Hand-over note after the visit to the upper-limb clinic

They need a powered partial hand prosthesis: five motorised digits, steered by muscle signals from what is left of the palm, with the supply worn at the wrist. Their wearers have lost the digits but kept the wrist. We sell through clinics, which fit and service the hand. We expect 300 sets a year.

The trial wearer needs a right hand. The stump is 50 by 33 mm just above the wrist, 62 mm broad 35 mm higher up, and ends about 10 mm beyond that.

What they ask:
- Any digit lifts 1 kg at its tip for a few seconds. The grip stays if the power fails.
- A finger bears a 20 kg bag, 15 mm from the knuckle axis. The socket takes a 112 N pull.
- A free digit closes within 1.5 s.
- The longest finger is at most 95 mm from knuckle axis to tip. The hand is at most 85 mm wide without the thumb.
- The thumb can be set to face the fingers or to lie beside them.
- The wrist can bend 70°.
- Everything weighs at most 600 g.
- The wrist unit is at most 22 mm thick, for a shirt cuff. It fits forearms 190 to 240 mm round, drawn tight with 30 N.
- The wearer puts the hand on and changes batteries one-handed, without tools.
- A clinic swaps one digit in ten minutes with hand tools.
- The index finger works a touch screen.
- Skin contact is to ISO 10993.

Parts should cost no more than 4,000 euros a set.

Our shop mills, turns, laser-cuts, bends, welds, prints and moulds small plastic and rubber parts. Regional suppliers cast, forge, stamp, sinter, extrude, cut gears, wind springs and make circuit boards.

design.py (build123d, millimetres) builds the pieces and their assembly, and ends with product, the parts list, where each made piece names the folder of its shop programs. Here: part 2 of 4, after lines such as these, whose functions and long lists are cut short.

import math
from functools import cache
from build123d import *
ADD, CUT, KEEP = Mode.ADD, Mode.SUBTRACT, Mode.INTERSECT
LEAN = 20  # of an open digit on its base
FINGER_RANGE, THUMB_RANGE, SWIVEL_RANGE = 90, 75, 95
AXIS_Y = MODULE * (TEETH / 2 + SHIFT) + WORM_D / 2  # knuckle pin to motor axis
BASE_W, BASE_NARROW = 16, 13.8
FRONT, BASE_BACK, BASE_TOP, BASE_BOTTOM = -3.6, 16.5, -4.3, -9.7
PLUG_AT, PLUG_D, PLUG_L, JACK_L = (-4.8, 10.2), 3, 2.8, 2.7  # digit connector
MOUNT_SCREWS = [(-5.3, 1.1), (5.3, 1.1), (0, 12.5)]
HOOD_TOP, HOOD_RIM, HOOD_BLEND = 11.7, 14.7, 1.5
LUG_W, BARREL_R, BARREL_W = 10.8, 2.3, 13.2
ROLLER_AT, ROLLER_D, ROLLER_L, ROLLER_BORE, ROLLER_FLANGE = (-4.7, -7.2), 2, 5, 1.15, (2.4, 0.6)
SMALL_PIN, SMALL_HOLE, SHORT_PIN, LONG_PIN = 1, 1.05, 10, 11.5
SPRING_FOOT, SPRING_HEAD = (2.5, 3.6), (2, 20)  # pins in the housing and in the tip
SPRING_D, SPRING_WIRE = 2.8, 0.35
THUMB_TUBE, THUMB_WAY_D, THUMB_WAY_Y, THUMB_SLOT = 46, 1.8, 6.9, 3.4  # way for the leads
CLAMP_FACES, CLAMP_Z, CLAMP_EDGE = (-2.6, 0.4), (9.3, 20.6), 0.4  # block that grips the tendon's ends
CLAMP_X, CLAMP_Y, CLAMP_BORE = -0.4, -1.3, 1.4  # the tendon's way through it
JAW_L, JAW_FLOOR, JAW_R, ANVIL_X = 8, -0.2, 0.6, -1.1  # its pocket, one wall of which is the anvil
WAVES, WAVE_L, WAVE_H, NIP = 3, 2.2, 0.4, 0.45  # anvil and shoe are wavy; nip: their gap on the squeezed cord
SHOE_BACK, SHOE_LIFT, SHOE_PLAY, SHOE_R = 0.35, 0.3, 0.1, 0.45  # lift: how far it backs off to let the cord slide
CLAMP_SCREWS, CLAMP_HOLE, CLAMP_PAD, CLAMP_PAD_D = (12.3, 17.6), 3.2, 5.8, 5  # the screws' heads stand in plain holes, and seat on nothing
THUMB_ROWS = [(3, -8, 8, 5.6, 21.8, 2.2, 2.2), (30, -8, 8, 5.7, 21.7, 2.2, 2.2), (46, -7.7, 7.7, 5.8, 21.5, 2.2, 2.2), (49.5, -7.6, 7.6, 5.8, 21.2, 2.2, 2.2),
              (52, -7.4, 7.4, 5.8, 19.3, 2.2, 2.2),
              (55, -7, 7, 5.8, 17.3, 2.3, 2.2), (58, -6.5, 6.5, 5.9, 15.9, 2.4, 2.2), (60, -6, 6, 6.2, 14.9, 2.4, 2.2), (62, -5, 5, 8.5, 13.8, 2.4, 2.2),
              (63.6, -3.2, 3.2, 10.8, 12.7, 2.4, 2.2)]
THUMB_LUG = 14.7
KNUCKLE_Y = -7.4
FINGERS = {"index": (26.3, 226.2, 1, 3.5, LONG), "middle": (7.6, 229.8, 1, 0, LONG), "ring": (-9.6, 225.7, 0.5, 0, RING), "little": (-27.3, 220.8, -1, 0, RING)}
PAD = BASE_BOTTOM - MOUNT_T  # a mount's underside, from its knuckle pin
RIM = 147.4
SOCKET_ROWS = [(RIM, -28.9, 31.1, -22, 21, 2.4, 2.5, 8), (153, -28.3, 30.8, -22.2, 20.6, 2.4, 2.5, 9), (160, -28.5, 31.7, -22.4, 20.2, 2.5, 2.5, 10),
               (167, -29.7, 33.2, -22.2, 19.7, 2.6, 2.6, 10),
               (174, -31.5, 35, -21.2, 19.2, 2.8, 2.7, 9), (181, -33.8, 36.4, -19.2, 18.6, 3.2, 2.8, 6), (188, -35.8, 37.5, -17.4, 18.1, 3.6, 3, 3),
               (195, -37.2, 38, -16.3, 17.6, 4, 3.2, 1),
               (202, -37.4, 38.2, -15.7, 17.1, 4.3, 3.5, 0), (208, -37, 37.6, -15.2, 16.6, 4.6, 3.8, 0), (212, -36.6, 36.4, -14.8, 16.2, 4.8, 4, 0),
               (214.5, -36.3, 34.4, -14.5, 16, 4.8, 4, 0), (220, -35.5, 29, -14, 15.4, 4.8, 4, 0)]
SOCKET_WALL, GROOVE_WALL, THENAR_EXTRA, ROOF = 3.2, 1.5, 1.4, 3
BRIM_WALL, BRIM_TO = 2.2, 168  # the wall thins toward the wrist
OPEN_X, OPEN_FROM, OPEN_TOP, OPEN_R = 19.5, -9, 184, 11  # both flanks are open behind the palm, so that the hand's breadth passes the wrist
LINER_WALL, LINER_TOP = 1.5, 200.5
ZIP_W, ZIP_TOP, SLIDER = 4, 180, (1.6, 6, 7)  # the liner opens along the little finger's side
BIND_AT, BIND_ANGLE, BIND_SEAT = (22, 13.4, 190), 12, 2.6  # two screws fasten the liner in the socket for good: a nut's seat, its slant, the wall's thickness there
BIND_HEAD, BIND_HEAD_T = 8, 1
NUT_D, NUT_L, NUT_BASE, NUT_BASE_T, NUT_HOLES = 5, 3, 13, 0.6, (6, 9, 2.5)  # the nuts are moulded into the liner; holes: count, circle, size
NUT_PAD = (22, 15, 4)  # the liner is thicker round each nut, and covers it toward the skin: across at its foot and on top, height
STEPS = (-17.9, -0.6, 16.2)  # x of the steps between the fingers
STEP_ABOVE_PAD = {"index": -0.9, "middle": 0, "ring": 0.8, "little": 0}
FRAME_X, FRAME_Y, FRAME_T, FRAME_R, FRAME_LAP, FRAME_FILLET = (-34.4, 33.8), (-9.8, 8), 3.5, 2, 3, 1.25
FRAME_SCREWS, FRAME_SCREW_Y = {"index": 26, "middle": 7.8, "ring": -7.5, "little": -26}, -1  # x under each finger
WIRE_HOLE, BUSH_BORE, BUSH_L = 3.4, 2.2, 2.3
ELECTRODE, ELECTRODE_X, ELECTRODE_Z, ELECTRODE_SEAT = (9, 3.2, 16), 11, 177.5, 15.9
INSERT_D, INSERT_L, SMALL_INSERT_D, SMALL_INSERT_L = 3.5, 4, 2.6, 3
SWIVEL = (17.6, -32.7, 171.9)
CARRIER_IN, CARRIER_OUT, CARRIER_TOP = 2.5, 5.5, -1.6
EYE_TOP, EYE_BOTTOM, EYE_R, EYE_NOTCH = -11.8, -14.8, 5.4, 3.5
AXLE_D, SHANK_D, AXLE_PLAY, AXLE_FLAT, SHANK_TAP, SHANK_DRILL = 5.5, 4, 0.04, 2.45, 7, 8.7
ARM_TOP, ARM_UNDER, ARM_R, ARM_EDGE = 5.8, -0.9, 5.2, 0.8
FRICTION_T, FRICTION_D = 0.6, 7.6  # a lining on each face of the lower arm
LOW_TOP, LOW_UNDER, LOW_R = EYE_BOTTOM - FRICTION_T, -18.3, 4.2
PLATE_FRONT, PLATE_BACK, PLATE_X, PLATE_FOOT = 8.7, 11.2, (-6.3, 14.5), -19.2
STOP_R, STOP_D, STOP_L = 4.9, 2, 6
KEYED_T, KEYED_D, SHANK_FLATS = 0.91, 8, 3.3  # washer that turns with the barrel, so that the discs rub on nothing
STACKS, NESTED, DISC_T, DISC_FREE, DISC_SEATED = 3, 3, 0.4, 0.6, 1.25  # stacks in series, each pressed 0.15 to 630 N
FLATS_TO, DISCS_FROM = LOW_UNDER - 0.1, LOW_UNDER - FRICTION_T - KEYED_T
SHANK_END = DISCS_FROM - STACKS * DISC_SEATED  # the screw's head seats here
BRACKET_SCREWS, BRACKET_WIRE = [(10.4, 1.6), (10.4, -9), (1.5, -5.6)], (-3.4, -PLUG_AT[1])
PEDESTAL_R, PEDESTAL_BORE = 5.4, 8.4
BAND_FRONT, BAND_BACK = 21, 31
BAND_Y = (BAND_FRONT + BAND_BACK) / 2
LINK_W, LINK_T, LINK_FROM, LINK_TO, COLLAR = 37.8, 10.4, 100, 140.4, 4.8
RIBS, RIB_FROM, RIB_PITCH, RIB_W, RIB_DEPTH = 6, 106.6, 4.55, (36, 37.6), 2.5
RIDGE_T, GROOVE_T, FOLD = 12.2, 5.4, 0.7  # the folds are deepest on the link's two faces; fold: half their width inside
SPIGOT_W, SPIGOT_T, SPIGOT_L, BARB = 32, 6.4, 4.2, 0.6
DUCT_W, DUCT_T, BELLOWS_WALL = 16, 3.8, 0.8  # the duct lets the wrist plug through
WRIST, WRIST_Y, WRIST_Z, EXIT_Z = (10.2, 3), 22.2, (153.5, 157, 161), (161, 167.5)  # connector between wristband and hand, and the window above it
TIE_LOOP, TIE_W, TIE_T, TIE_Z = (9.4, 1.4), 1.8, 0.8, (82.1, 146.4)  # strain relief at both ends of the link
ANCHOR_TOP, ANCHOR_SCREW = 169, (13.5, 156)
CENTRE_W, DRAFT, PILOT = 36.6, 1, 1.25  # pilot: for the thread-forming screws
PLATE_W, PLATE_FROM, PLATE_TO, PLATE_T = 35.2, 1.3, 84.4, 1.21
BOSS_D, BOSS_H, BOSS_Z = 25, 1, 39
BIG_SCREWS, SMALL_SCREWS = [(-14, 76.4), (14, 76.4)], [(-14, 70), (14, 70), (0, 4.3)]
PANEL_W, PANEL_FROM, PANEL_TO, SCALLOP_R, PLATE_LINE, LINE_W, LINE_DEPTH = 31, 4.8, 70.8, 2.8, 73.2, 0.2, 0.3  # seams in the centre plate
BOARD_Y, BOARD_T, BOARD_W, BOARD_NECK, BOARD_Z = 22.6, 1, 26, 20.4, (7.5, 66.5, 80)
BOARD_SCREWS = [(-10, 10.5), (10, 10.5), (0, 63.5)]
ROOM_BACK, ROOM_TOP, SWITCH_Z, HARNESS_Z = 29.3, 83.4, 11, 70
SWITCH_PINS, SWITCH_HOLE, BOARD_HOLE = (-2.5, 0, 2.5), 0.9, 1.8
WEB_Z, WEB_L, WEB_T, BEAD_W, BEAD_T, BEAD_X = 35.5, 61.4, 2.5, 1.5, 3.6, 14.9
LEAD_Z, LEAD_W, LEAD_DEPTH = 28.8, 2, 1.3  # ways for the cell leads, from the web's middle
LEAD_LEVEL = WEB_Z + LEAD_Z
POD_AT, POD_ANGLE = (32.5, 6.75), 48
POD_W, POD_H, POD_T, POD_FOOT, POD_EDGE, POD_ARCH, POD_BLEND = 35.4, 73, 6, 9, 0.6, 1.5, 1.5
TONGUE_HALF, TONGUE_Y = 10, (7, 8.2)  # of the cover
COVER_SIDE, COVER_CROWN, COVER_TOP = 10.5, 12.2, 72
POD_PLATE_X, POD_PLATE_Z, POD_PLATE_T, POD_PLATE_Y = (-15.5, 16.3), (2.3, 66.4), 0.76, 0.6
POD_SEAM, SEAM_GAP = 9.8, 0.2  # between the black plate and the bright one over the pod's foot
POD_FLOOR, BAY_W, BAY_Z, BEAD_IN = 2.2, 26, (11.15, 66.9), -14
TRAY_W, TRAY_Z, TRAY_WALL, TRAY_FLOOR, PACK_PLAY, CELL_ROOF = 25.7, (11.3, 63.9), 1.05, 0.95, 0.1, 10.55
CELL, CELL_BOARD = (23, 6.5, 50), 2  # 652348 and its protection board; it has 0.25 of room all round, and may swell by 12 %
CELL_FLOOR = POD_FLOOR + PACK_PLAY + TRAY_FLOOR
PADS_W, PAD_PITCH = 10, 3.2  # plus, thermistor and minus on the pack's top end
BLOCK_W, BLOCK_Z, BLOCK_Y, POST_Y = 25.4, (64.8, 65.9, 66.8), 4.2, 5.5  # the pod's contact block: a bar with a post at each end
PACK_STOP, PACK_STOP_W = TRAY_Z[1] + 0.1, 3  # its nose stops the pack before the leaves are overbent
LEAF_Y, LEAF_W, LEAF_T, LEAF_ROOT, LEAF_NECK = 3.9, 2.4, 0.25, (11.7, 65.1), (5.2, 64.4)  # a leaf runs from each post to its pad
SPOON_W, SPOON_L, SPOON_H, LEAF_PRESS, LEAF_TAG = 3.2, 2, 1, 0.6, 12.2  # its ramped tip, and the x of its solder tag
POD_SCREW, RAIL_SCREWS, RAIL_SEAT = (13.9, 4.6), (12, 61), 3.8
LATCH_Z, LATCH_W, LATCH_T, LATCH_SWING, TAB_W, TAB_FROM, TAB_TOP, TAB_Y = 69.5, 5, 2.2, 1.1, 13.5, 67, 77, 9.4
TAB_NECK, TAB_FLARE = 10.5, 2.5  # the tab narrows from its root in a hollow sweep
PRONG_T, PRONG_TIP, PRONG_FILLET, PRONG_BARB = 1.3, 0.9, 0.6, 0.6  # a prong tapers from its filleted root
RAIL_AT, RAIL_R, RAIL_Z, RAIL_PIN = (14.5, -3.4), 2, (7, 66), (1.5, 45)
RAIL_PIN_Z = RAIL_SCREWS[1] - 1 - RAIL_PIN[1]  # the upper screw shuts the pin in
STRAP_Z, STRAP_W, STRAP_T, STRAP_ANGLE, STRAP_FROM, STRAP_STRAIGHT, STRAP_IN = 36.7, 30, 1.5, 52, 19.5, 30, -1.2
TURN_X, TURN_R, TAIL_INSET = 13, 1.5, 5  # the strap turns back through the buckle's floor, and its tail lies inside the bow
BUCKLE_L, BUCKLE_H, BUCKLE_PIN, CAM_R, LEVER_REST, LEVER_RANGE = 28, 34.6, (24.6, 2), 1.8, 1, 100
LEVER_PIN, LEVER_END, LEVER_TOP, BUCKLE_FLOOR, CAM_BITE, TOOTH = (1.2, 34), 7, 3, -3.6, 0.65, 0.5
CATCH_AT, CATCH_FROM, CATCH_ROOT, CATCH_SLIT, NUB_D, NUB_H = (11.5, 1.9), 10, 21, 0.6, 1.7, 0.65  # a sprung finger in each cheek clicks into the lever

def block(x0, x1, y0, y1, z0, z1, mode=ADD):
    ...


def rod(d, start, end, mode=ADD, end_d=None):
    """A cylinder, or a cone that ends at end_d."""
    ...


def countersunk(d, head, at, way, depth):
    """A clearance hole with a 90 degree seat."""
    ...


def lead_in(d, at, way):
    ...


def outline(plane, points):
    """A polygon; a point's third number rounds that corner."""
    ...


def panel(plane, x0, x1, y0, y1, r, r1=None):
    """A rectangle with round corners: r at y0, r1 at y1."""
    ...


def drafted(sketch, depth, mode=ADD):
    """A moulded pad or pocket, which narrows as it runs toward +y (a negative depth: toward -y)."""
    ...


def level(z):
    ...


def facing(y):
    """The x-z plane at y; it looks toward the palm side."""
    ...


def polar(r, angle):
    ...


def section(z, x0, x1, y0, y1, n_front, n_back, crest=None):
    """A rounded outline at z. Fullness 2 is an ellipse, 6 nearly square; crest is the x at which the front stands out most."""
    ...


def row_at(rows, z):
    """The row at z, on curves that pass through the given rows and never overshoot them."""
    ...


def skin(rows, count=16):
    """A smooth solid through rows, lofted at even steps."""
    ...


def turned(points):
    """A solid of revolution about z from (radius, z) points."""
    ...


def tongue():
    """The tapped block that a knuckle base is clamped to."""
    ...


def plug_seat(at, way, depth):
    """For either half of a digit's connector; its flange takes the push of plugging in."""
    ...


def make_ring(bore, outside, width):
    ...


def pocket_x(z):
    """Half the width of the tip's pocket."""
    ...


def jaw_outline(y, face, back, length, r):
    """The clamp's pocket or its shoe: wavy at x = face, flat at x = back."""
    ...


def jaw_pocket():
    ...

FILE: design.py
def make_tendon_clamp():
    """Both ends of the tendon pass between its anvil and the shoe. Two screws of 400 N each hold 160 N by friction alone, and more by the waves."""
    (low, high), (front, back) = CLAMP_Z, CLAMP_FACES
    wall = (high - low - JAW_L) / 2
    with BuildPart() as clamp:
        extrude(outline(facing(front), [(0.1 - pocket_x(low), low), (pocket_x(low), low), (pocket_x(high), high), (0.1 - pocket_x(high), high)]), back - front, dir=(0, 1, 0))
        chamfer(clamp.faces().sort_by(Axis.Y)[0].edges(), CLAMP_EDGE)
        extrude(jaw_pocket(), JAW_FLOOR - front, dir=(0, -1, 0), mode=CUT)
        for z, way in ((low, 1), (high, -1)):
            rod(CLAMP_BORE, (CLAMP_X, CLAMP_Y, z), (CLAMP_X, CLAMP_Y, z + way * (wall + 0.3)), CUT)
            lead_in(CLAMP_BORE, (CLAMP_X, CLAMP_Y, z), (0, 0, way))
        for z in CLAMP_SCREWS:
            rod(1.6, (5, CLAMP_Y, z), (0, CLAMP_Y, z), CUT)  # M1.6
    return clamp.part


def make_clamp_shoe():
    with BuildPart() as shoe:
        extrude(jaw_outline(JAW_FLOOR, ANVIL_X + NIP, SHOE_BACK, JAW_L - 2 * SHOE_PLAY, SHOE_R), JAW_FLOOR - CLAMP_FACES[0] - SHOE_PLAY, dir=(0, -1, 0))
    return shoe.part


def make_roller():
    (flange, width), end = ROLLER_FLANGE, ROLLER_L / 2
    with BuildPart() as roller:
        side = [(ROLLER_BORE / 2, end), (flange / 2, end), (flange / 2, end - width), (ROLLER_D / 2, end - width)]
        turned(side + [(r, -z) for r, z in reversed(side)])
    return roller.part


def spring_length():
    return math.dist(SPRING_FOOT, SPRING_HEAD) - SMALL_PIN


def make_return_spring():
    return make_ring(SPRING_D - 2 * SPRING_WIRE, SPRING_D, spring_length())


@cache
def thumb_body():
    mouth = lambda y: (HOOD_TOP + 0.5 - y * math.sin(math.radians(LEAN))) / math.cos(math.radians(LEAN))
    with BuildPart() as body:
        add(skin(THUMB_ROWS, 36))
        extrude(outline(Plane.YZ, [(0, mouth(0)), (15, mouth(15)), (19, 8.6), (24, 8.6), (24, 70), (0, 70)]), 9, both=True, mode=KEEP)
    return body.part


@cache
def thumb_room():
    with BuildPart() as room:
        loft([Face(section(z, -w / 2, w / 2, y0, y1, 2, 2)) for z, w, y0, y1 in
              ((0, 13.2, AXIS_Y - 6.6, AXIS_Y + 6.6), (THUMB_TUBE + 0.2, 12.3, AXIS_Y - 6.15, AXIS_Y + 6.15), (48.8, 12, 7.3, 19), (54, 10, 7.8, 15.6),
               (60.5, 6, 9, 12.4))], ruled=True)
        extrude(outline(facing(10.6), [(-LUG_W / 2 - 0.35, 0), (LUG_W / 2 + 0.35, 0), (LUG_W / 2 + 0.15, THUMB_LUG + 1.3), (-LUG_W / 2 - 0.15, THUMB_LUG + 1.3)]),
                9, dir=(0, -1, 0))
    return room.part


def make_thumb_shell():
    with BuildPart() as shell:
        add(thumb_body())
        add(thumb_room(), mode=CUT)
    return shell.part


# ---- Thumb swivel

def thumb_base():
    """The thumb's knuckle frame in the swivel's."""
    return Plane((CARRIER_OUT - BASE_BOTTOM, 0, 0), x_dir=(0, -1, 0), z_dir=(1, 0, 0)).location


def stop_flank():
    """Degrees from the stop pin's centre to where a flank of the notch touches it."""
    return math.degrees(math.asin(STOP_D / 2 / STOP_R))


def make_swivel_carrier():  # its eye alone bears the thumb's moment: stainless 420, from bar that is sold hardened and tempered (QT800)
    first, last = 90 - stop_flank(), 90 + SWIVEL_RANGE + stop_flank()
    with BuildSketch(level(EYE_BOTTOM)) as notch:  # for the stop pin
        Polygon((0, 0), polar(7, first), polar(12, (first + last) / 2), polar(7, last), align=None)
        Circle(EYE_NOTCH, mode=CUT)
        fillet(notch.vertices().sort_by_distance((0, 0, 0))[:2], 0.8)
    neck = [(0, EYE_R), (CARRIER_IN, EYE_R, 0.8), (CARRIER_IN, BASE_W / 2), (CARRIER_OUT, BASE_W / 2)]
    with BuildPart() as carrier:
        block(CARRIER_IN, CARRIER_OUT, -BASE_W / 2, BASE_W / 2, EYE_BOTTOM, CARRIER_TOP)
        rod(2 * EYE_R, (0, 0, EYE_BOTTOM), (0, 0, EYE_TOP))
        extrude(outline(level(EYE_BOTTOM), neck + [(x, -y, *r) for x, y, *r in reversed(neck)]), EYE_TOP - EYE_BOTTOM, dir=(0, 0, 1))
        extrude(notch.sketch, EYE_TOP - EYE_BOTTOM, dir=(0, 0, 1), mode=CUT)
        add(thumb_base() * tongue())
        rod(SHANK_D, (0, 0, EYE_BOTTOM), (0, 0, EYE_TOP), CUT)
        plug_seat((CARRIER_OUT, -PLUG_AT[0], -PLUG_AT[1]), (-1, 0, 0), CARRIER_OUT - CARRIER_IN)
    return carrier.part


def make_swivel_bracket():
    left, right = PLATE_X
    with BuildPart() as bracket:
        for r, z0, z1 in ((ARM_R, ARM_UNDER, ARM_TOP), (LOW_R, LOW_UNDER, LOW_TOP)):
            with BuildSketch(level(z0)):
                Circle(r)
                Polygon((-r, 0), (r, 0), (r, PLATE_BACK), (-r, PLATE_BACK), align=None)
            extrude(amount=z1 - z0)
        chamfer(bracket.edges().group_by(Axis.Z)[-1].sort_by(Axis.Y)[:-1], ARM_EDGE)
        extrude(outline(facing(PLATE_BACK), [(left, PLATE_FOOT), (9, PLATE_FOOT, 1), (right, -12, 3), (right, ARM_TOP, 2), (left, ARM_TOP, 2)]),
                PLATE_BACK - PLATE_FRONT, dir=(0, -1, 0))
        rod(AXLE_D, (0, 0, ARM_UNDER), (0, 0, ARM_TOP), CUT)
        lead_in(AXLE_D, (0, 0, ARM_TOP), (0, 0, -1))
        rod(SHANK_D, (0, 0, LOW_UNDER), (0, 0, LOW_TOP), CUT)
        rod(STOP_D + 0.05, (0, STOP_R, LOW_UNDER), (0, STOP_R, LOW_TOP), CUT)
        for x, z in BRACKET_SCREWS:
            countersunk(2.7, 5.7, (x, PLATE_FRONT, z), (0, 1, 0), 3)
        rod(WIRE_HOLE, (BRACKET_WIRE[0], PLATE_FRONT, BRACKET_WIRE[1]), (BRACKET_WIRE[0], PLATE_BACK, BRACKET_WIRE[1]), CUT)
    return bracket.part


def make_swivel_barrel():
    r, shank = (AXLE_D - AXLE_PLAY) / 2, (SHANK_D - AXLE_PLAY) / 2
    with BuildPart() as barrel:
        turned([(0, ARM_TOP), (r - 0.3, ARM_TOP), (r, ARM_TOP - 0.3), (r, EYE_TOP), (shank, EYE_TOP), (shank, SHANK_END + 0.3), (shank - 0.3, SHANK_END), (0, SHANK_END)])
        block(AXLE_FLAT, 4, -3, 3, EYE_TOP, ARM_UNDER, CUT)  # keys it to the carrier
        for s in (-1, 1):  # flats for the keyed washer
            block(s * SHANK_FLATS / 2, s * 3, -3, 3, SHANK_END, FLATS_TO, CUT)
        rod(2.5, (0, 0, SHANK_END), (0, 0, SHANK_END + SHANK_TAP), CUT)  # M2.5
        rod(2.05, (0, 0, SHANK_END), (0, 0, SHANK_END + SHANK_DRILL), CUT)
    return barrel.part


def make_friction_washer():
    return make_ring(SHANK_D + 0.1, FRICTION_D, FRICTION_T)


def make_keyed_washer():
    with BuildPart() as washer:
        with BuildSketch():
            Circle(SHANK_D / 2 + 0.05)
            Rectangle(SHANK_FLATS + 0.08, KEYED_D, mode=KEEP)
        hole = extrude(amount=KEYED_T, mode=Mode.PRIVATE)
        rod(KEYED_D, (0, 0, 0), (0, 0, KEYED_T))
        add(hole, mode=CUT)
    return washer.part


def make_disc_spring():  # DIN 2093 A8
    with BuildPart() as disc:
        turned([(4, 0), (4, DISC_T), (2.1, DISC_FREE), (2.1, DISC_FREE - DISC_T)])
    return disc.part


# ---- Socket

def knuckle(finger):
    x, z, splay, turn, _ = FINGERS[finger]
    return Pos(x, KNUCKLE_Y, z) * Rot(0, splay, turn)


def spans(lap=0):
    """Each finger's share of the knuckle row; with lap, the lower pads reach in under their neighbours."""
    edges = [-45, STEPS[0] + lap, STEPS[1] + lap, STEPS[2] - lap, 45]
    return dict(zip(("little", "ring", "middle", "index"), zip(edges, edges[1:])))


def stepped(above, lap=0, r=0):
    """All that lies above the stepped knuckle row, lifted by above[finger], as an outline in x and z. Only the pads slope with the fingers."""
    points = []
    for finger, span in spans(lap).items():
        x, z, splay, *_ = FINGERS[finger]
        splay = 0 if lap else splay
        lift = above[finger] if isinstance(above, dict) else above
        points += [(v, z + (PAD + lift) / math.cos(math.radians(splay)) - (v - x) * math.tan(math.radians(splay))) for v in span]
    for k in (1, 3, 5) if r else ():  # the frame's inside corners: the foot of each step on top, its head underneath
        corner = k + ((points[k][1] > points[k + 1][1]) != bool(lap))
        points[corner] += (r,)
    return outline(Plane.XZ, [*points, (45, 235), (-45, 235)])


def frame_plan(z, play=0):
    return panel(level(z), FRAME_X[0] - play, FRAME_X[1] + play, FRAME_Y[0] - play, FRAME_Y[1] + play, FRAME_R + play)


def under_frame(finger, depth):
    """On the axis of the screw that draws the frame down on the socket's roof."""
    return Vector(FRAME_SCREWS[finger], FRAME_SCREW_Y, FINGERS[finger][1] + PAD - FRAME_T - depth)


def make_knuckle_frame():
    with BuildPart() as frame:
        extrude(stepped(-FRAME_T, FRAME_LAP, FRAME_FILLET), 12, both=True)
        extrude(stepped(0, r=FRAME_FILLET), 12, both=True, mode=CUT)
        extrude(frame_plan(200), 30, mode=KEEP)
        for finger in FINGERS:
            for d, (x, y) in [(2, p) for p in MOUNT_SCREWS] + [(WIRE_HOLE, PLUG_AT)]:  # M2
                rod(d, *[(knuckle(finger) * Pos(x, y, z)).position for z in (PAD + 0.1, PAD - 10)], CUT)
            rod(3, under_frame(finger, 0), under_frame(finger, -FRAME_T - 0.5), CUT)  # M3
    return frame.part


def inner_rows(wall, first, last):
    """The socket's rows moved in by wall; the palm is thicker under the swivel, and thinner at the brim."""
    rows, ramp = [], lambda share: min(max(share, 0), 1)
    for k in range(9):
        z = first + (last - first) * k / 8
        _, x0, x1, y0, y1, n_front, n_back, crest = row_at(SOCKET_ROWS, max(z, RIM))
        side = wall - (SOCKET_WALL - BRIM_WALL) * ramp((BRIM_TO - z) / (BRIM_TO - RIM))
        thenar = THENAR_EXTRA * ramp((190 - z) / 12) * ramp((z - 152) / 12)
        rows.append((z, x0 + side, x1 - side, y0 + side + thenar, y1 - wall, n_front, n_back, crest))
    return rows


def binding(side):
    """A binding screw's place: origin on the nut's seat, z outward."""
    x, y, z = BIND_AT
    middle = sum(row_at(SOCKET_ROWS, z)[1:3]) / 2
    out, across = polar(1, BIND_ANGLE)
    return Plane((middle + side * x, y, z), z_dir=(side * across, out, 0))


def bracket_point(x, z, y=PLATE_BACK):
    return Vector(SWIVEL) + Vector(x, y, z)


def make_socket():
    sx, sy, sz = SWIVEL
    pad, wire = sy + PLATE_BACK, bracket_point(*BRACKET_WIRE)
    with BuildPart() as grooves:  # ways for the harness behind the liner
        block(-5.5, 5.5, 0, 30, EXIT_Z[0], 215)
        block(-11.5, 11.5, 0, 30, EXIT_Z[0] + 2, 174)
        block(wire.X - 1.3, wire.X + 1.3, -30, 0, wire.Z - 1.2, 215)
        add(skin(inner_rows(GROOVE_WALL, 150, 214), 10), mode=KEEP)
    with BuildPart() as room:
        add(skin(inner_rows(SOCKET_WALL, RIM - 1, 214.5), 10))
        add(grooves.part)
        extrude(stepped(-FRAME_T - ROOF, FRAME_LAP + ROOF), 25, both=True, mode=CUT)
    with BuildPart() as seat:
        extrude(stepped(-FRAME_T - 0.1, FRAME_LAP + 0.2, FRAME_FILLET), 12, both=True)
        extrude(frame_plan(200, 0.2), 30, mode=KEEP)
    with BuildPart() as flanks:
        for s in (-1, 1):
            extrude(panel(Plane.XZ, *sorted((s * OPEN_X, s * 50)), RIM - 1, OPEN_TOP, 0, OPEN_R), 30, both=True)
        extrude(panel(Plane.YZ, OPEN_FROM, 40, RIM - 1, OPEN_TOP + 0.5, 0, OPEN_R), 50, both=True, mode=KEEP)
    with BuildPart() as socket:
        add(skin(SOCKET_ROWS, 20))
        extrude(stepped(STEP_ABOVE_PAD), 25, both=True, mode=CUT)
        plate = lambda y, grow: outline(facing(y), [(sx + PLATE_X[0] - grow, sz + PLATE_FOOT - grow), (sx + 9 + grow, sz + PLATE_FOOT - grow, 1),
                                                    (sx + PLATE_X[1] + grow, sz - 12, 3),
                                                    (sx + PLATE_X[1] + grow, sz + ARM_TOP + grow, 2), (sx + PLATE_X[0] - grow, sz + ARM_TOP + grow, 2)])
        loft([plate(pad, 0), plate(-3, -2.5)])  # pad of the swivel
        extrude(plate(pad, 0.3), 4, dir=(0, -1, 0), mode=CUT)
        with BuildSketch(level(RIM)):  # pedestal that hides the disc springs
            with Locations((sx, sy)):
                Circle(PEDESTAL_R)
            Polygon((sx - PEDESTAL_R, sy), (sx + PEDESTAL_R, sy), (sx + PEDESTAL_R, -15), (sx - PEDESTAL_R, -15), align=None)
            with Locations((sx, sy)):
                Circle(PEDESTAL_BORE / 2, mode=CUT)
        extrude(amount=sz + PLATE_FOOT - 0.3 - RIM)
        extrude(panel(facing(BAND_FRONT + 0.2), -LINK_W / 2, LINK_W / 2, RIM, ANCHOR_TOP, 0, 8), 9, dir=(0, -1, 0))  # pad of the link
        add(room.part, mode=CUT)
        add(seat.part, mode=CUT)
        add(flanks.part, mode=CUT)
        x, z = FINGERS["ring"][:2]
        block(x - BASE_W / 2 - 0.2, STEPS[1], KNUCKLE_Y + FRONT - 0.2, KNUCKLE_Y + BASE_BACK + 0.2, z + PAD - 0.2, z, CUT)  # the ring's mount lies sunk
        for finger in FINGERS:
            for d, depth, (x, y) in [(2.6, FRAME_T + 0.8, p) for p in MOUNT_SCREWS] + [(WIRE_HOLE, 13, PLUG_AT)]:  # room for the screws' tips, and the lead's way
                rod(d, *[(knuckle(finger) * Pos(x, y, z)).position for z in (PAD - 1, PAD - depth)], CUT)
            rod(3.3, under_frame(finger, -0.5), under_frame(finger, ROOF + 1), CUT)
            rod(6.3, under_frame(finger, ROOF), under_frame(finger, ROOF + 6), CUT)
        block(-5.5, 5.5, 10, 30, *EXIT_Z, CUT)  # the harness leaves here
        extrude(panel(facing(WRIST_Y - WRIST[1] / 2), -WRIST[0] / 2 - 0.2, WRIST[0] / 2 + 0.2, WRIST_Z[0] - 4, WRIST_Z[2] + 0.1, 0), 2, dir=(0, 1, 0), mode=CUT)  # seat of its jack
        block(wire.X - 1.2, wire.X + 1.2, pad - 1, -10, wire.Z - 1.2, wire.Z + 6, CUT)
        for x, z in BRACKET_SCREWS:
            rod(INSERT_D, bracket_point(x, z), bracket_point(x, z, PLATE_BACK + INSERT_L + 0.3), CUT)
        for s in (-1, 1):
            rod(INSERT_D, (s * ANCHOR_SCREW[0], BAND_FRONT + 0.2, ANCHOR_SCREW[1]), (s * ANCHOR_SCREW[0], BAND_FRONT - INSERT_L - 0.1, ANCHOR_SCREW[1]), CUT)
            extrude(electrode_outline(s, ELECTRODE_SEAT, 0.2), 8, dir=(0, -1, 0), mode=CUT)
            for d, start, end in ((NUT_D + 0.5, -1, 0), (3.3, 0, BIND_SEAT), (BIND_HEAD + 0.5, BIND_SEAT, 6)):
                rod(d, *[binding(s).from_local_coords((0, 0, h)) for h in (start, end)], CUT)
    return socket.part


def electrode_outline(side, y, play=0):
    w, h = ELECTRODE[0] / 2 + play, ELECTRODE[2] / 2 + play
    return panel(facing(y), side * ELECTRODE_X - w, side * ELECTRODE_X + w, ELECTRODE_Z - h, ELECTRODE_Z + h, 2)


@cache
def liner_body(wall):
    """The liner as a solid, or with wall the room in it: it follows the socket and closes in a dome."""
    rows, top = inner_rows(SOCKET_WALL + 0.1 + wall, RIM - wall / 2, 192), LINER_TOP - wall
    z, x0, x1, y0, y1, *rest = rows[-1]
    for angle in (20, 40, 60, 75):
        c, s = polar(1, angle)
        shrink = (top - z) * (1 - c)
        rows.append((z + (top - z) * s / math.sin(math.radians(75)), x0 + shrink, x1 - shrink, y0 + shrink, y1 - shrink, *rest))
    return skin(rows, 26)


def zip_slit(mode=ADD):
    block(-50, 0, -ZIP_W / 2, ZIP_W / 2, RIM - 2, ZIP_TOP, mode)


@cache
def liner_room():
    """A pad round each nut spreads its 56 N over 75 mm2 of the liner's wall."""
    foot, top, height = NUT_PAD
    with BuildPart() as room:
        add(liner_body(LINER_WALL))
        for s in (-1, 1):
            rod(foot, *[binding(s).from_local_coords((0, 0, h)) for h in (0, -height)], CUT, top)
    return room.part


def make_liner():
    with BuildPart() as liner:
        add(liner_body(0))
        add(liner_room(), mode=CUT)
        zip_slit(CUT)
        for s in (-1, 1):
            extrude(electrode_outline(s, 22, 0.3), 14, dir=(0, -1, 0), mode=CUT)
            add(binding(s).location * make_binding_nut(), mode=CUT)
            rod(3, *[binding(s).from_local_coords((0, 0, h)) for h in (-NUT_L, 1)], CUT)
    return liner.part


def make_zip():  # its teeth are not drawn
    high, wide, long = SLIDER
    x = inner_rows(SOCKET_WALL + 0.1, RIM + long / 2, RIM + long)[0][1]
    with BuildPart() as chain:
        add(liner_body(0))
        add(liner_body(LINER_WALL), mode=CUT)
        zip_slit(KEEP)
        block(x - 0.6, x + 0.6, -ZIP_W / 2 + 0.3, ZIP_W / 2 - 0.3, RIM + 1, RIM + long)
        extrude(panel(Plane.YZ.offset(x - 0.4), -wide / 2, wide / 2, RIM + 0.5, RIM + 0.5 + long, 1, 2.5), high - 0.4, dir=(-1, 0, 0))
    return chain.part

@cache
def make_binding_nut():
    """Its collar bears on the socket's wall; the silicone runs through the holes of its base, so that it neither turns nor pulls out."""
    count, circle, hole = NUT_HOLES
    with BuildPart() as nut:
        turned([(1.5, 0), (NUT_D / 2, 0), (NUT_D / 2, NUT_BASE_T - NUT_L), (NUT_BASE / 2, NUT_BASE_T - NUT_L), (NUT_BASE / 2, -NUT_L), (1.5, -NUT_L)])
        with PolarLocations(circle / 2, count):
            Hole(hole / 2, NUT_L + 1)
    return nut.part


def make_electrode():
    w, t, h = ELECTRODE
    with BuildPart() as electrode:
        extrude(panel(Plane.XZ, -w / 2, w / 2, -h / 2, h / 2, 2), t, dir=(0, -1, 0))
        for z in (-5.5, 0, 5.5):
            extrude(panel(facing(-t), -3, 3, z - 1.2, z + 1.2, 1), 0.6, dir=(0, -1, 0))
    return electrode.part


# ---- Link

def oblong(z, w, t, r):
    return panel(level(z), -w / 2, w / 2, BAND_Y - t / 2, BAND_Y + t / 2, r)


def spigot(z, way, mode=ADD):
    """The barbed end that the ribbed link is pushed over."""
    steps = ((0, 0), (2.9, 0), (3.1, BARB), (SPIGOT_L, -0.25))
    loft([oblong(z + way * h, SPIGOT_W + 2 * g, SPIGOT_T + 2 * g, 2 + g) for h, g in steps], ruled=True, mode=mode)


def duct(z0, z1, mode=CUT):
    extrude(oblong(z0, DUCT_W, DUCT_T, 1), z1 - z0, dir=(0, 0, 1), mode=mode)


@cache
def link_body(wall=0):
    """The link as a solid, or with wall the room in its bellows."""
    width = lambda k: RIB_W[0] + (RIB_W[1] - RIB_W[0]) * (k - 0.5) / (RIBS - 1) - 2 * wall
    groove = lambda k, side=0: oblong(RIB_FROM + k * RIB_PITCH + side * FOLD * bool(wall), width(k) - 2 * RIB_DEPTH, GROOVE_T - 2 * wall, 2.6 - wall)
    collar = lambda z: oblong(z, SPIGOT_W - 4, DUCT_T + 0.6, 1.6) if wall else oblong(z, LINK_W, LINK_T, 3)
    with BuildPart() as link:
        loft([collar(LINK_FROM), collar(LINK_FROM + COLLAR), groove(0, -1)], ruled=True)
        for k in range(RIBS):
            ridge = oblong(RIB_FROM + (k + 0.5) * RIB_PITCH, width(k + 0.5) - 0.3 * wall, RIDGE_T - 2.5 * wall, 5.2 - 1.25 * wall)
            loft([groove(k, 1), ridge, groove(k + 1, -1)])
        loft([groove(RIBS, 1), collar(LINK_TO - COLLAR), collar(LINK_TO)], ruled=True)
        for k in range(RIBS + 1) if wall else ():  # the folds are blunt inside
            loft([groove(k, -1), groove(k, 1)])
    return link.part


def make_ribbed_link():  # soft EPDM, 35 Shore A
    with BuildPart() as link:
        add(link_body())
        spigot(LINK_FROM, 1, CUT)
        spigot(LINK_TO, -1, CUT)
        add(link_body(BELLOWS_WALL), mode=CUT)
    return link.part


def make_link_anchor():  # its part behind the socket
    front, half, (x, z) = BAND_FRONT + 0.2, LINK_W / 2, ANCHOR_SCREW
    with BuildPart() as anchor:
        extrude(panel(facing(BAND_BACK), -half, half, LINK_TO, ANCHOR_TOP, 0, 8), BAND_BACK - front, dir=(0, -1, 0))
        taper = ((LINK_TO, BAND_BACK - 0.05, 3), (z, BAND_BACK - 1, 4), (ANCHOR_TOP, front + 2, 2.5))
        loft([panel(level(h), -half - 0.05, half + 0.05, front - 1, back, 0, r) for h, back, r in taper], ruled=True, mode=KEEP)
        spigot(LINK_TO, -1)
        duct(LINK_TO - SPIGOT_L, RIM)
        shelf, back = TIE_Z[1] - 1.3, BAND_Y + DUCT_T / 2  # the tie's head bears on this shelf
        room = [(front, RIM + 1), (front + 1.2, RIM + 1), (front + 1.2, shelf), (back, shelf), (back, z), (front + 3.4, WRIST_Z[2] + 2), (front, EXIT_Z[1])]
        extrude(outline(Plane.YZ, room), DUCT_W / 2, both=True, mode=CUT)
        relief = ((front, half - 1.4, LINK_TO + 0.4), (front + 0.5, half - 2.6, LINK_TO + 2.4))  # for the wrist
        loft([outline(facing(y), [(-w, RIM), (-w + 1.2, low), (w - 1.2, low), (w, RIM)]) for y, w, low in relief], mode=CUT)
        for s in (-1, 1):
            rod(2.8, (s * x, front, z), (s * x, BAND_BACK, z), CUT)
            rod(5.2, (s * x, front + 5, z), (s * x, BAND_BACK, z), CUT)
    return anchor.part


def make_wrist_jack():
    (w, t), (_, mouth, end) = WRIST, WRIST_Z
    with BuildPart() as jack:
        block(-w / 2, w / 2, -t / 2, t / 2, mouth, end)
        block(-w / 2 + 0.5, w / 2 - 0.5, -t / 2 + 0.5, t / 2 - 0.5, mouth, mouth + 2.5, CUT)
        block(-w, w, -0.6, 0.6, mouth + 1, mouth + 2.2, CUT)  # windows for the plug's barbs
    return jack.part


def make_wrist_plug():
    (w, t), (start, mouth, _) = WRIST, WRIST_Z
    with BuildPart() as plug:
        block(-w / 2, w / 2, -t / 2, t / 2, start, mouth)
        block(-w / 2 + 0.5, w / 2 - 0.5, -t / 2 + 0.5, t / 2 - 0.5, mouth, mouth + 2.5)
        for s in (-1, 1):
            barb = [(w / 2 - 0.5, 1.05), (w / 2 - 0.15, 1.05), (w / 2 - 0.15, 1.3), (w / 2 - 0.5, 2.1)]
            extrude(outline(Plane.XZ, [(s * x, mouth + z) for x, z in barb]), 0.5, both=True)
    return plug.part


# ---- Wristband

def pod_frame(side):
    """A pod's place; the left one's x runs toward its hinge."""
    return Pos(side * POD_AT[0], POD_AT[1], 0) * Rot(0, 0, -side * POD_ANGLE)


def on_pod(x, y, z=0, side=1):
    return (pod_frame(side) * Pos(side * x, y, z)).position


def board_outline(plane):
    wide, neck, (z0, z1, z2) = BOARD_W / 2, BOARD_NECK / 2, BOARD_Z
    right = [(wide, z0, 1.5), (wide, z1, 1), (neck, z1, 1), (neck, z2, 1.5)]
    return outline(plane, right + [(-x, y, r) for x, y, r in reversed(right)])


@cache
def centre_body():
    half, depth = CENTRE_W / 2, BAND_BACK - BAND_FRONT
    back = half - depth * math.tan(math.radians(DRAFT))
    with BuildPart() as body:
        extrude(outline(Plane.XY, [(-half, BAND_FRONT), (half, BAND_FRONT), (back, BAND_BACK, 4), (-back, BAND_BACK, 4)]), LINK_FROM, dir=(0, 0, 1))
        drafted(panel(facing(BAND_FRONT), -half - 0.05, half + 0.05, 0, LINK_FROM, 2.5, 0), depth + 1, KEEP)
        spigot(LINK_FROM, 1)
        extrude(oblong(LINK_FROM, SPIGOT_W, SPIGOT_T, 2), 1, dir=(0, 0, -1))
    return body.part


def centre_duct(over=0):
    """The way for the harness, which a slide forms from the link's end."""
    top, low = LINK_FROM + SPIGOT_L + over, ROOM_TOP - 2
    grow = (top - low) * math.tan(math.radians(DRAFT))
    return Solid.make_loft([oblong(z, SPIGOT_W - 4.4 + g, DUCT_T - 0.2 + g, 1).wire() for z, g in ((low, 0), (top, grow * 1.2))], ruled=True)


@cache
def centre_room():
    """What the core forms: the board's room between its bosses, the seats of the hinge webs and the ways for the cell leads."""
    depth, neck = ROOM_BACK - BAND_FRONT, BOARD_NECK / 2 + 0.6
    right = [(BEAD_X - 1.1, 2.4, 1.5), (BEAD_X - 1.1, BOARD_Z[1] + 0.8, 1), (neck, BOARD_Z[1] + 0.8, 1), (neck, 79.4, 1), (14.2, 79.4, 0.5), (neck + 0.4, ROOM_TOP, 2)]
    z0, z1 = WEB_Z - WEB_L / 2 - 0.1, WEB_Z + WEB_L / 2 + 0.1
    with BuildPart() as room:
        drafted(outline(facing(BAND_FRONT), right + [(-x, z, r) for x, z, r in reversed(right)]), depth)
        for d, y, (x, z) in [(4.2, BOARD_Y + BOARD_T, p) for p in BOARD_SCREWS] + [(5.2, BAND_FRONT, SMALL_SCREWS[-1])]:
            rod(d, (x, y, z), (x, ROOM_BACK, z), CUT, d + 0.3)
        for x, z in BOARD_SCREWS:
            rod(PILOT + 0.06, (x, BOARD_Y, z), (x, ROOM_BACK - 1, z), ADD, PILOT - 0.06)
        for s in (-1, 1):
            block(s * (BEAD_X - 0.1), s * 20, BAND_FRONT, BAND_FRONT + WEB_T, z0, z1)
            drafted(panel(facing(BAND_FRONT), *sorted((s * (BEAD_X - 0.1), s * (BEAD_X + BEAD_W + 0.2))), z0, z1, 0), depth - 1.2)
            drafted(panel(facing(BAND_FRONT), *sorted((s * 12, s * (BEAD_X + BEAD_W))), LEAD_LEVEL - LEAD_W / 2, LEAD_LEVEL + LEAD_W / 2, 0), BEAD_T + 1.6)
        for d, length, places in ((INSERT_D, INSERT_L, BIG_SCREWS), (SMALL_INSERT_D, SMALL_INSERT_L, SMALL_SCREWS)):
            for x, z in places:
                rod(d, (x, BAND_FRONT, z), (x, BAND_FRONT + length, z))
                rod(d - 0.6, (x, BAND_FRONT + length, z), (x, ROOM_BACK - 1, z), ADD, d - 0.8)
        extrude(panel(facing(BAND_BACK), -2.5, 2.5, SWITCH_Z - 1.3, SWITCH_Z + 1.3, 0.6), 3, dir=(0, -1, 0))  # power switch
    return room.part


def make_centre_housing():
    with BuildPart() as housing:
        add(centre_body())
        add(centre_room(), mode=CUT)
        add(centre_duct(), mode=CUT)
    return housing.part


def plate_outline():
    return panel(Plane.XY, -PLATE_W / 2, PLATE_W / 2, PLATE_FROM, PLATE_TO, 1.5, 8)


def panel_seam(grow=0):
    with BuildSketch() as seam:
        add(panel(Plane.XY, -PANEL_W / 2 - grow, PANEL_W / 2 + grow, PANEL_FROM - grow, PANEL_TO + grow, 2 + grow, 0))
        with Locations(*SMALL_SCREWS):
            Circle(SCALLOP_R - grow, mode=CUT)
    return seam.sketch


def boss_profile(lift, reach=BOSS_D / 2 + 2):
    """The embossed boss in section, on the plate's back (lift 0) or face."""
    shift = lift * math.tan(math.atan2(BOSS_H, 1.2) / 2)
    return [(0, BOSS_H + lift), (BOSS_D / 2 - 1.4 + shift, BOSS_H + lift, 0.4 + lift), (BOSS_D / 2 - 0.2 + shift, lift, 0.4 + PLATE_T - lift), (reach, lift)]


def make_centre_plate():
    """Flat in x and y, with its face to the wrist at +z."""
    with BuildPart() as boss:
        turned(boss_profile(0) + boss_profile(PLATE_T)[::-1])
    with BuildPart() as plate:
        extrude(plate_outline(), PLATE_T, dir=(0, 0, 1))
        rod(BOSS_D + 3, (0, BOSS_Z, 0), (0, BOSS_Z, PLATE_T), CUT)
        add(Pos(0, BOSS_Z) * boss.part)
        with BuildSketch(level(PLATE_T)):
            add(panel_seam(LINE_W / 2))
            add(panel_seam(-LINE_W / 2), mode=CUT)
            with Locations((0, PLATE_LINE)):
                Rectangle(PLATE_W - 1, LINE_W)
        extrude(amount=-LINE_DEPTH, mode=CUT)
        for x, y in BIG_SCREWS:
            rod(2.7, (x, y, 0), (x, y, PLATE_T), CUT)
        for x, y in SMALL_SCREWS:
            countersunk(1.8, 3.2, (x, y, PLATE_T), (0, 0, -1), PLATE_T)
    return plate.part


def make_controller_board():
    with BuildPart() as board:
        extrude(board_outline(Plane.XY), BOARD_T, dir=(0, 0, 1))
        for x, y in BOARD_SCREWS:
            rod(BOARD_HOLE, (x, y, 0), (x, y, BOARD_T), CUT)
        for x in SWITCH_PINS:
            rod(SWITCH_HOLE, (x, SWITCH_Z, 0), (x, SWITCH_Z, BOARD_T), CUT)
    return board.part


def web_points():
    """The hinge web in section: first its face to the wrist, then its back with the two beads."""
    pod = lambda x, y: tuple(on_pod(x, y))[:2]
    face, y = POD_PLATE_Y + POD_PLATE_T, BAND_FRONT
    knee = lambda depth: (pod(0, face + depth)[0] - (y + depth - pod(0, face + depth)[1]) / math.tan(math.radians(POD_ANGLE)), y + depth)
    return [(BEAD_X, y), (*knee(0), 1), pod(BEAD_IN, face), pod(BEAD_IN, face + BEAD_T), pod(BEAD_IN - BEAD_W, face + BEAD_T), pod(BEAD_IN - BEAD_W, face + WEB_T),
            (*knee(WEB_T), 2),
            (BEAD_X + BEAD_W, y + WEB_T), (BEAD_X + BEAD_W, y + BEAD_T), (BEAD_X, y + BEAD_T)]


def make_hinge_web():
    pod = lambda x, y: tuple(on_pod(x, y))[:2]
    floor = WEB_T - LEAD_DEPTH
    face = POD_PLATE_Y + POD_PLATE_T + floor
    with BuildPart() as web:
        extrude(outline(Plane.XY, web_points()), WEB_L / 2, both=True)
        for s in (-1, 1):
            way = [(BEAD_X - 1, BAND_FRONT + floor), ((pod(0, face)[0] - (BAND_FRONT + floor - pod(0, face)[1]) / math.tan(math.radians(POD_ANGLE))), BAND_FRONT + floor, 2),
                   pod(BEAD_IN + 1, face), pod(BEAD_IN + 1, 9), (BEAD_X - 1, 28)]
            extrude(outline(level(s * LEAD_Z), way), LEAD_W / 2, both=True, mode=CUT)
    return web.part


def pod_face(plane, z0, z1, r0, r1):
    """Its top is arched, and highest at z1."""
    half = POD_W / 2
    with BuildSketch(plane) as face:
        with BuildLine():
            Polyline((-half, z1 - POD_ARCH), (-half, z0), (half, z0), (half, z1 - POD_ARCH))
            ThreePointArc((half, z1 - POD_ARCH), (0, z1), (-half, z1 - POD_ARCH))
        make_face()
        fillet(face.vertices().group_by(Axis.Y)[-1], r1)
        if r0:
            fillet(face.vertices().group_by(Axis.Y)[0], r0)
    return face.sketch


def crown(z0, z1, r0, r1, front):
    """The domed back that a pod's foot and its cover share, drafted from y = front. Its rim is blended, except along a square foot."""
    half = POD_W / 2 + 0.05
    with BuildSketch(level(-1)) as back:
        with BuildLine():
            Polyline((-half, COVER_SIDE), (-half, -1), (half, -1), (half, COVER_SIDE))
            ThreePointArc((half, COVER_SIDE), (0, COVER_CROWN), (-half, COVER_SIDE))
        make_face()
    with BuildPart() as shell:
        drafted(pod_face(facing(front), z0, z1, r0, r1), COVER_CROWN + 1 - front)
        extrude(back.sketch, POD_H + 2, dir=(0, 0, 1), mode=KEEP)
        rim = shell.faces().sort_by(Axis.Y)[-1].edges().sort_by(Axis.Z)
        fillet(rim if r0 else rim[1:], POD_BLEND)
    return shell.part


@cache
def pod_room():
    """What the core forms on the wrist side: seats of plate, web and latch, and the hollow foot."""
    face, z0, z1 = POD_PLATE_Y + POD_PLATE_T, WEB_Z - WEB_L / 2 - 0.1, WEB_Z + WEB_L / 2 + 0.1
    with BuildPart() as room:
        extrude(pod_plate_outline(facing(face), 0.15), face, dir=(0, -1, 0))
        drafted(panel(facing(0), -POD_W / 2 - 1, BEAD_IN + 0.2, z0 - 0.1, z1 + 0.1, 0), face + WEB_T)
        drafted(panel(facing(0), BEAD_IN - BEAD_W - 0.2, BEAD_IN + 0.2, z0 - 0.1, z1 + 0.1, 0), face + BEAD_T + 0.1)
        drafted(panel(facing(face), POD_PLATE_X[0], POD_SCREW[0] - 1.8, POD_PLATE_Z[0], POD_FOOT - 1.8, 1), COVER_SIDE - 1.2 - face)
        drafted(panel(facing(face), -TONGUE_HALF - 0.3, TONGUE_HALF + 0.3, POD_FOOT - 3, POD_FOOT + 0.3, 0), TONGUE_Y[1] + 0.2 - face)  # lip over the cover's tongue
        block(-LATCH_W / 2 - 1.2, LATCH_W / 2 + 1.2, 0, 1.5, LATCH_Z - LATCH_T / 2 - 0.4, LATCH_Z + LATCH_T / 2 + LATCH_SWING + 0.1)
        rod(PILOT, (POD_SCREW[0], 0, POD_SCREW[1]), (POD_SCREW[0], 7, POD_SCREW[1]))
    return room.part


def make_right_pod():
    half, face, (x, _) = POD_W / 2, POD_PLATE_Y + POD_PLATE_T, RAIL_AT
    with BuildPart() as pod:
        add(crown(0, POD_H, 3.5, 3.5, POD_EDGE))
        extrude(pod_face(facing(POD_EDGE), 0, POD_H, 3.5, 3.5), POD_EDGE, dir=(0, -1, 0), taper=35)
        drafted(panel(facing(COVER_CROWN + 0.2), -half - 1, half + 1, POD_FOOT - 0.1, POD_H + 1, 0), POD_T - COVER_CROWN - 0.2, CUT)
        add(pod_room(), mode=CUT)
        drafted(panel(facing(POD_T), -BAY_W / 2, BAY_W / 2, *BAY_Z, 0.5), POD_FLOOR - POD_T, CUT)  # bay of the pack
        block(BEAD_IN - BEAD_W + 0.2, -BAY_W / 2 + 0.5, face + WEB_T - LEAD_DEPTH + 0.5, POD_T, LEAD_LEVEL - LEAD_W / 2, BAY_Z[1] - 0.5, CUT)
        drafted(panel(facing(POD_T), -LATCH_W / 2 - 0.2, LATCH_W / 2 + 0.2, LATCH_Z - LATCH_T / 2 - 0.25, LATCH_Z + LATCH_T / 2 + LATCH_SWING, 0), 1.4 - POD_T, CUT)
        beside_bay = [(x - 0.6, x + 1.8, z0, z1) for z0, z1 in ((RAIL_SCREWS[0] + 3, RAIL_SCREWS[1] - 3), (RAIL_SCREWS[1] + 3, POD_PLATE_Z[1]))]
        for x0, x1, z0, z1 in ((-15, -5, 68, 70.2), (5, 15, 68, 70.2), *beside_bay):  # cored for an even wall
            drafted(panel(facing(POD_T), x0, x1, z0, z1, 0.7), 2.8 - POD_T, CUT)
        for z in RAIL_SCREWS:
            rod(1.8, (x, 0, z), (x, POD_T, z), CUT)
            extrude(outline(facing(RAIL_SEAT), [(x - 2.5, z - 1.6), (x + 1.6, z - 1.6, 1.5), (x + 1.6, z + 1.6, 1.5), (x - 2.5, z + 1.6)]), POD_T - RAIL_SEAT, dir=(0, 1, 0), mode=CUT)
    return pod.part


def make_left_pod():
    with BuildPart() as pod:
        add(mirror(make_right_pod(), Plane.YZ, mode=Mode.PRIVATE))
    return pod.part


def pod_plate_outline(plane, play=0):
    return panel(plane, POD_PLATE_X[0] - play, POD_PLATE_X[1] + play, POD_PLATE_Z[0] - play, POD_PLATE_Z[1] + play, 1.5 + play)


def plate_part(z0, z1, holes):
    """One of the two plates that share the pod's seat."""
    with BuildPart() as plate:
        extrude(pod_plate_outline(Plane.XY), POD_PLATE_T, dir=(0, 0, 1))
        block(*POD_PLATE_X, z0, z1, 0, POD_PLATE_T, KEEP)
        for x, y in holes:
            rod(1.8, (x, y, 0), (x, y, POD_PLATE_T), CUT)
    return plate.part


def make_pod_plate():
    return plate_part(POD_SEAM, POD_PLATE_Z[1], [(RAIL_AT[0], z) for z in RAIL_SCREWS])


def make_foot_plate():
    return plate_part(POD_PLATE_Z[0], POD_SEAM - SEAM_GAP, [POD_SCREW])


def tray_outline(y, inset=0):
    return panel(facing(y), -TRAY_W / 2 + inset, TRAY_W / 2 - inset, TRAY_Z[0] + inset, TRAY_Z[1] - inset, 0.6 if not inset else 0.3)


@cache
def cover_room():
    """What the core forms: the cell's room inside the wall that the tray is welded to, the hollows round it, and a finger grip along each rim."""
    wide, wall, tab, half = POD_W / 2 - 2, TRAY_W / 2 + 0.25, TAB_W / 2 + 1.6, POD_W / 2
    with BuildPart() as room:
        drafted(tray_outline(POD_T, TRAY_WALL), CELL_ROOF - POD_T)
        right = [(wall, TRAY_Z[1] + 0.25, 0.5), (wall, POD_FOOT + 1.4, 1), (wide, POD_FOOT + 1.4, 1), (wide, COVER_TOP - POD_ARCH - 1.4, 1.5), (tab, COVER_TOP - 1.8, 1), (tab, TAB_FROM - 1, 1)]
        drafted(outline(facing(POD_T), right + [(-x, z, r) for x, z, r in reversed(right)]), TAB_Y - POD_T)
        for s in (-1, 1):
            block(s * (half - 0.5), s * (half + 1), POD_T, POD_T + 1.6, 15, 66)
    return room.part


def make_cell_cover():
    with BuildPart() as cover:
        add(crown(POD_FOOT + 0.1, COVER_TOP, 0, 3, POD_T))
        add(cover_room(), mode=CUT)
        block(-TONGUE_HALF, TONGUE_HALF, *TONGUE_Y, POD_FOOT - 1.1, POD_FOOT + 0.5)  # tongue
        drafted(panel(facing(TAB_Y), -LATCH_W / 2 - 0.8, LATCH_W / 2 + 0.8, LATCH_Z - LATCH_T / 2 - 0.25, POD_H, 0), POD_T - TAB_Y, CUT)
        block(-TAB_W / 2 - 0.2, TAB_W / 2 + 0.2, TAB_Y, 14, TAB_FROM, POD_H, CUT)
    return cover.part


def make_cover_latch():
    half, low = LATCH_W / 2, LATCH_Z - LATCH_T / 2
    with BuildPart() as latch:
        side = [(TAB_Y, TAB_FROM + 0.2), (COVER_CROWN, TAB_FROM + 0.2), (COVER_CROWN, POD_H), (COVER_CROWN + 0.8, TAB_TOP - 2, 0.5), (COVER_CROWN - 0.6, TAB_TOP, 0.6),
                (TAB_Y - 1.4, TAB_TOP, 0.6), (TAB_Y - 3, POD_H + 1.8, 2), (POD_T - 2, POD_H + 1), (POD_T - 2, POD_H + 0.2), (TAB_Y, POD_H + 0.2)]
        extrude(outline(Plane.YZ, side), TAB_W / 2, both=True)
        right = [(TAB_W / 2, TAB_FROM), (TAB_W / 2, POD_H + 0.8), (TAB_NECK / 2, POD_H + 2, TAB_FLARE), (TAB_NECK / 2, TAB_TOP)]
        extrude(outline(Plane.XZ, right + [(-x, *rest) for x, *rest in reversed(right)]), 15, both=True, mode=KEEP)
        prong = [(-PRONG_T, TAB_Y), (0, TAB_Y), (0, 1.62), (PRONG_BARB, 1.2), (PRONG_BARB, 0.9), (-0.3, 0), (-PRONG_TIP, 0)]
        for s in (-1, 1):  # two sprung prongs, with a ramp each way
            extrude(outline(level(low), [(s * (half + x), y) for x, y in prong]), LATCH_T, dir=(0, 0, 1))
        fillet(latch.edges().filter_by(Axis.Z).filter_by_position(Axis.Y, TAB_Y - 0.1, TAB_Y + 0.1).filter_by_position(Axis.X, -half - 0.1, half + 0.1), PRONG_FILLET)
    return latch.part


@cache
def tray_room():
    with BuildPart() as room:
        drafted(tray_outline(POD_T, TRAY_WALL), CELL_FLOOR - POD_T)
        block(-PADS_W / 2 - 0.05, PADS_W / 2 + 0.05, CELL_FLOOR, POD_T, TRAY_Z[1] - 2, TRAY_Z[1])  # window of the pads
    return room.part


def make_cell_tray():
    with BuildPart() as tray:
        drafted(tray_outline(POD_T), POD_FLOOR + PACK_PLAY - POD_T)
        add(tray_room(), mode=CUT)
    return tray.part


def make_cell():
    w, t, h = CELL
    with BuildPart() as cell:
        extrude(panel(Plane.XY, -w / 2, w / 2, 0, t, 1.2), h - CELL_BOARD, dir=(0, 0, 1))
        block(-w / 2 + 1, w / 2 - 1, 0.3, t - 2, h - CELL_BOARD, h)  # protection board
    return cell.part


def make_pack_pads():
    with BuildPart() as pads:
        block(-PADS_W / 2, PADS_W / 2, CELL_FLOOR, POD_T, TRAY_Z[1] - TRAY_WALL, TRAY_Z[1])
    return pads.part


def leaf_place(pole):
    return Pos(0, LEAF_Y) * Rot(0, 0, 90 - 90 * pole)


def make_pod_contact():
    half, (post, bar, back) = BLOCK_W / 2, BLOCK_Z
    nose = [(POD_FLOOR, PACK_STOP), (POD_FLOOR + 0.6, PACK_STOP), (BLOCK_Y, PACK_STOP + 0.4), (BLOCK_Y, bar), (POD_FLOOR, bar)]  # sloped for the pack as it swings in
    with BuildPart() as contact:
        extrude(panel(facing(POD_FLOOR), -half, half, bar, back, 0, 0.4), BLOCK_Y - POD_FLOOR, dir=(0, 1, 0))
        extrude(outline(Plane.YZ, nose), PACK_STOP_W / 2, both=True)
        for pole in (-1, 1):
            block(pole * LEAF_ROOT[0], pole * half, POD_FLOOR, POST_Y, post, bar)
            add(leaf_place(pole) * make_contact_leaf(), mode=CUT)
    return contact.part


@cache
def make_contact_leaf():
    """Drawn free, 0.6 into its pad. It presses with 0.8 N, and bears 400 MPa when the pack lies on the nose."""
    (root_x, root_z), (neck_x, neck_z), crown_z = LEAF_ROOT, LEAF_NECK, TRAY_Z[1] - LEAF_PRESS

    def across(x, width, z, height):
        face = [(-width / 2, z + height), (-0.15, z), (0.15, z), (width / 2, z + height)]
        return Wire.make_polygon([(x, y, h) for y, h in face] + [(x, y, h + LEAF_T) for y, h in reversed(face)])

    with BuildPart() as leaf:
        add(Solid.make_loft([*[across(PAD_PITCH + s * SPOON_L / 2, SPOON_W, crown_z, SPOON_H) for s in (-1, 1)],
                             across(neck_x, LEAF_W, neck_z, 0), across(root_x, LEAF_W, root_z, 0)], ruled=True))
        block(root_x, LEAF_TAG + LEAF_T, -LEAF_W / 2, LEAF_W / 2, root_z, root_z + LEAF_T)
        block(LEAF_TAG, LEAF_TAG + LEAF_T, -LEAF_W / 2, LEAF_W / 2, root_z, BLOCK_Z[2] - 0.2)
    return leaf.part


def make_strap_rail():
    """About the axis of its pin."""
    foot = POD_PLATE_Y - RAIL_AT[1]
    with BuildPart() as rail:
        with BuildSketch(level(RAIL_Z[0])):
            Circle(RAIL_R)
            Polygon((-RAIL_R, 0), (RAIL_R, 0), (RAIL_R, foot), (-RAIL_R, foot), align=None)
        extrude(amount=RAIL_Z[1] - RAIL_Z[0])
        block(-3, 3, -3, RAIL_R + 0.5, STRAP_Z - STRAP_W / 2 - 0.5, STRAP_Z + STRAP_W / 2 + 0.5, CUT)
        rod(RAIL_PIN[0] + 0.2, (0, 0, RAIL_PIN_Z), (0, 0, RAIL_Z[1]), CUT)
        for z in RAIL_SCREWS:
            rod(PILOT, (0, foot, z), (0, foot - 5.3, z), CUT)
    return rail.part


def loop_frame(side):
    """The frame of buckle (-1) and clasp (1): origin on the rail's pin, x along the strap, y away from the wrist."""
    at = on_pod(*RAIL_AT, STRAP_Z, side)
    c, s = polar(1, STRAP_ANGLE)
    return Plane(at, x_dir=(-side * c, -s, 0), z_dir=(0, 0, side)).location


def loop_knuckle():
    extrude(panel(Plane.XY, -RAIL_R, 5, -RAIL_R, RAIL_R, RAIL_R - 0.1), STRAP_W / 2 + 0.3, both=True)
    rod(RAIL_PIN[0] + 0.6, (0, 0, -20), (0, 0, 20), CUT)


def make_buckle():
    (x, y), (nub_x, nub_y), cheek = BUCKLE_PIN, CATCH_AT, STRAP_W / 2 + 0.4
    slot = TURN_X - TURN_R - STRAP_T - 0.4
    teeth = [p for at in (x - 1.9, x + 2) for p in ((at - 0.2, STRAP_IN), (at - 0.2, STRAP_IN + TOOTH), (at + 0.1, STRAP_IN + TOOTH), (at + 0.9, STRAP_IN))]
    with BuildPart() as buckle:
        extrude(outline(Plane.XY, [(3, -2.6, 0.8), (TURN_X - 1, BUCKLE_FLOOR), (BUCKLE_L, BUCKLE_FLOOR, 1), (BUCKLE_L, y + 2, 0.8), (3, 2.8, 0.8)]), BUCKLE_H / 2, both=True)
        channel = [(LEVER_END - 1, 6), (LEVER_END - 1, LEVER_REST), (slot, LEVER_REST), (slot, -5), (TURN_X - 1, -5), (TURN_X - 1, STRAP_IN, 1),
                   *teeth, (BUCKLE_L, STRAP_IN), (BUCKLE_L, 6)]
        extrude(outline(Plane.XY, channel), cheek, both=True, mode=CUT)
        block(x + CAM_R, BUCKLE_L, y - 0.8, y + 1.6, -STRAP_W / 2 - 1, STRAP_W / 2 + 1)  # bar that stops the open lever
        loop_knuckle()
        with BuildSketch(facing(LEVER_REST)):  # room for a fingertip under the lever's lip
            with Locations((LEVER_END - 1, 0)):
                Ellipse(3.6, 10)
        extrude(amount=3, dir=(0, 1, 0), mode=CUT)
        low = LEVER_REST - 0.2
        slit = [(CATCH_FROM, 6), (CATCH_FROM, low), (CATCH_ROOT, low), (CATCH_ROOT, low - CATCH_SLIT), (CATCH_FROM - CATCH_SLIT, low - CATCH_SLIT), (CATCH_FROM - CATCH_SLIT, 6)]
        for s in (-1, 1):
            extrude(outline(level(s * cheek), slit), 3, dir=(0, 0, s), mode=CUT)
            rod(NUB_D, (nub_x, nub_y, s * cheek), (nub_x, nub_y, s * (cheek - NUB_H)), ADD, NUB_D - 2 * NUB_H)
        rod(LEVER_PIN[0] + 0.1, (x, y, -20), (x, y, 20), CUT)
    return buckle.part
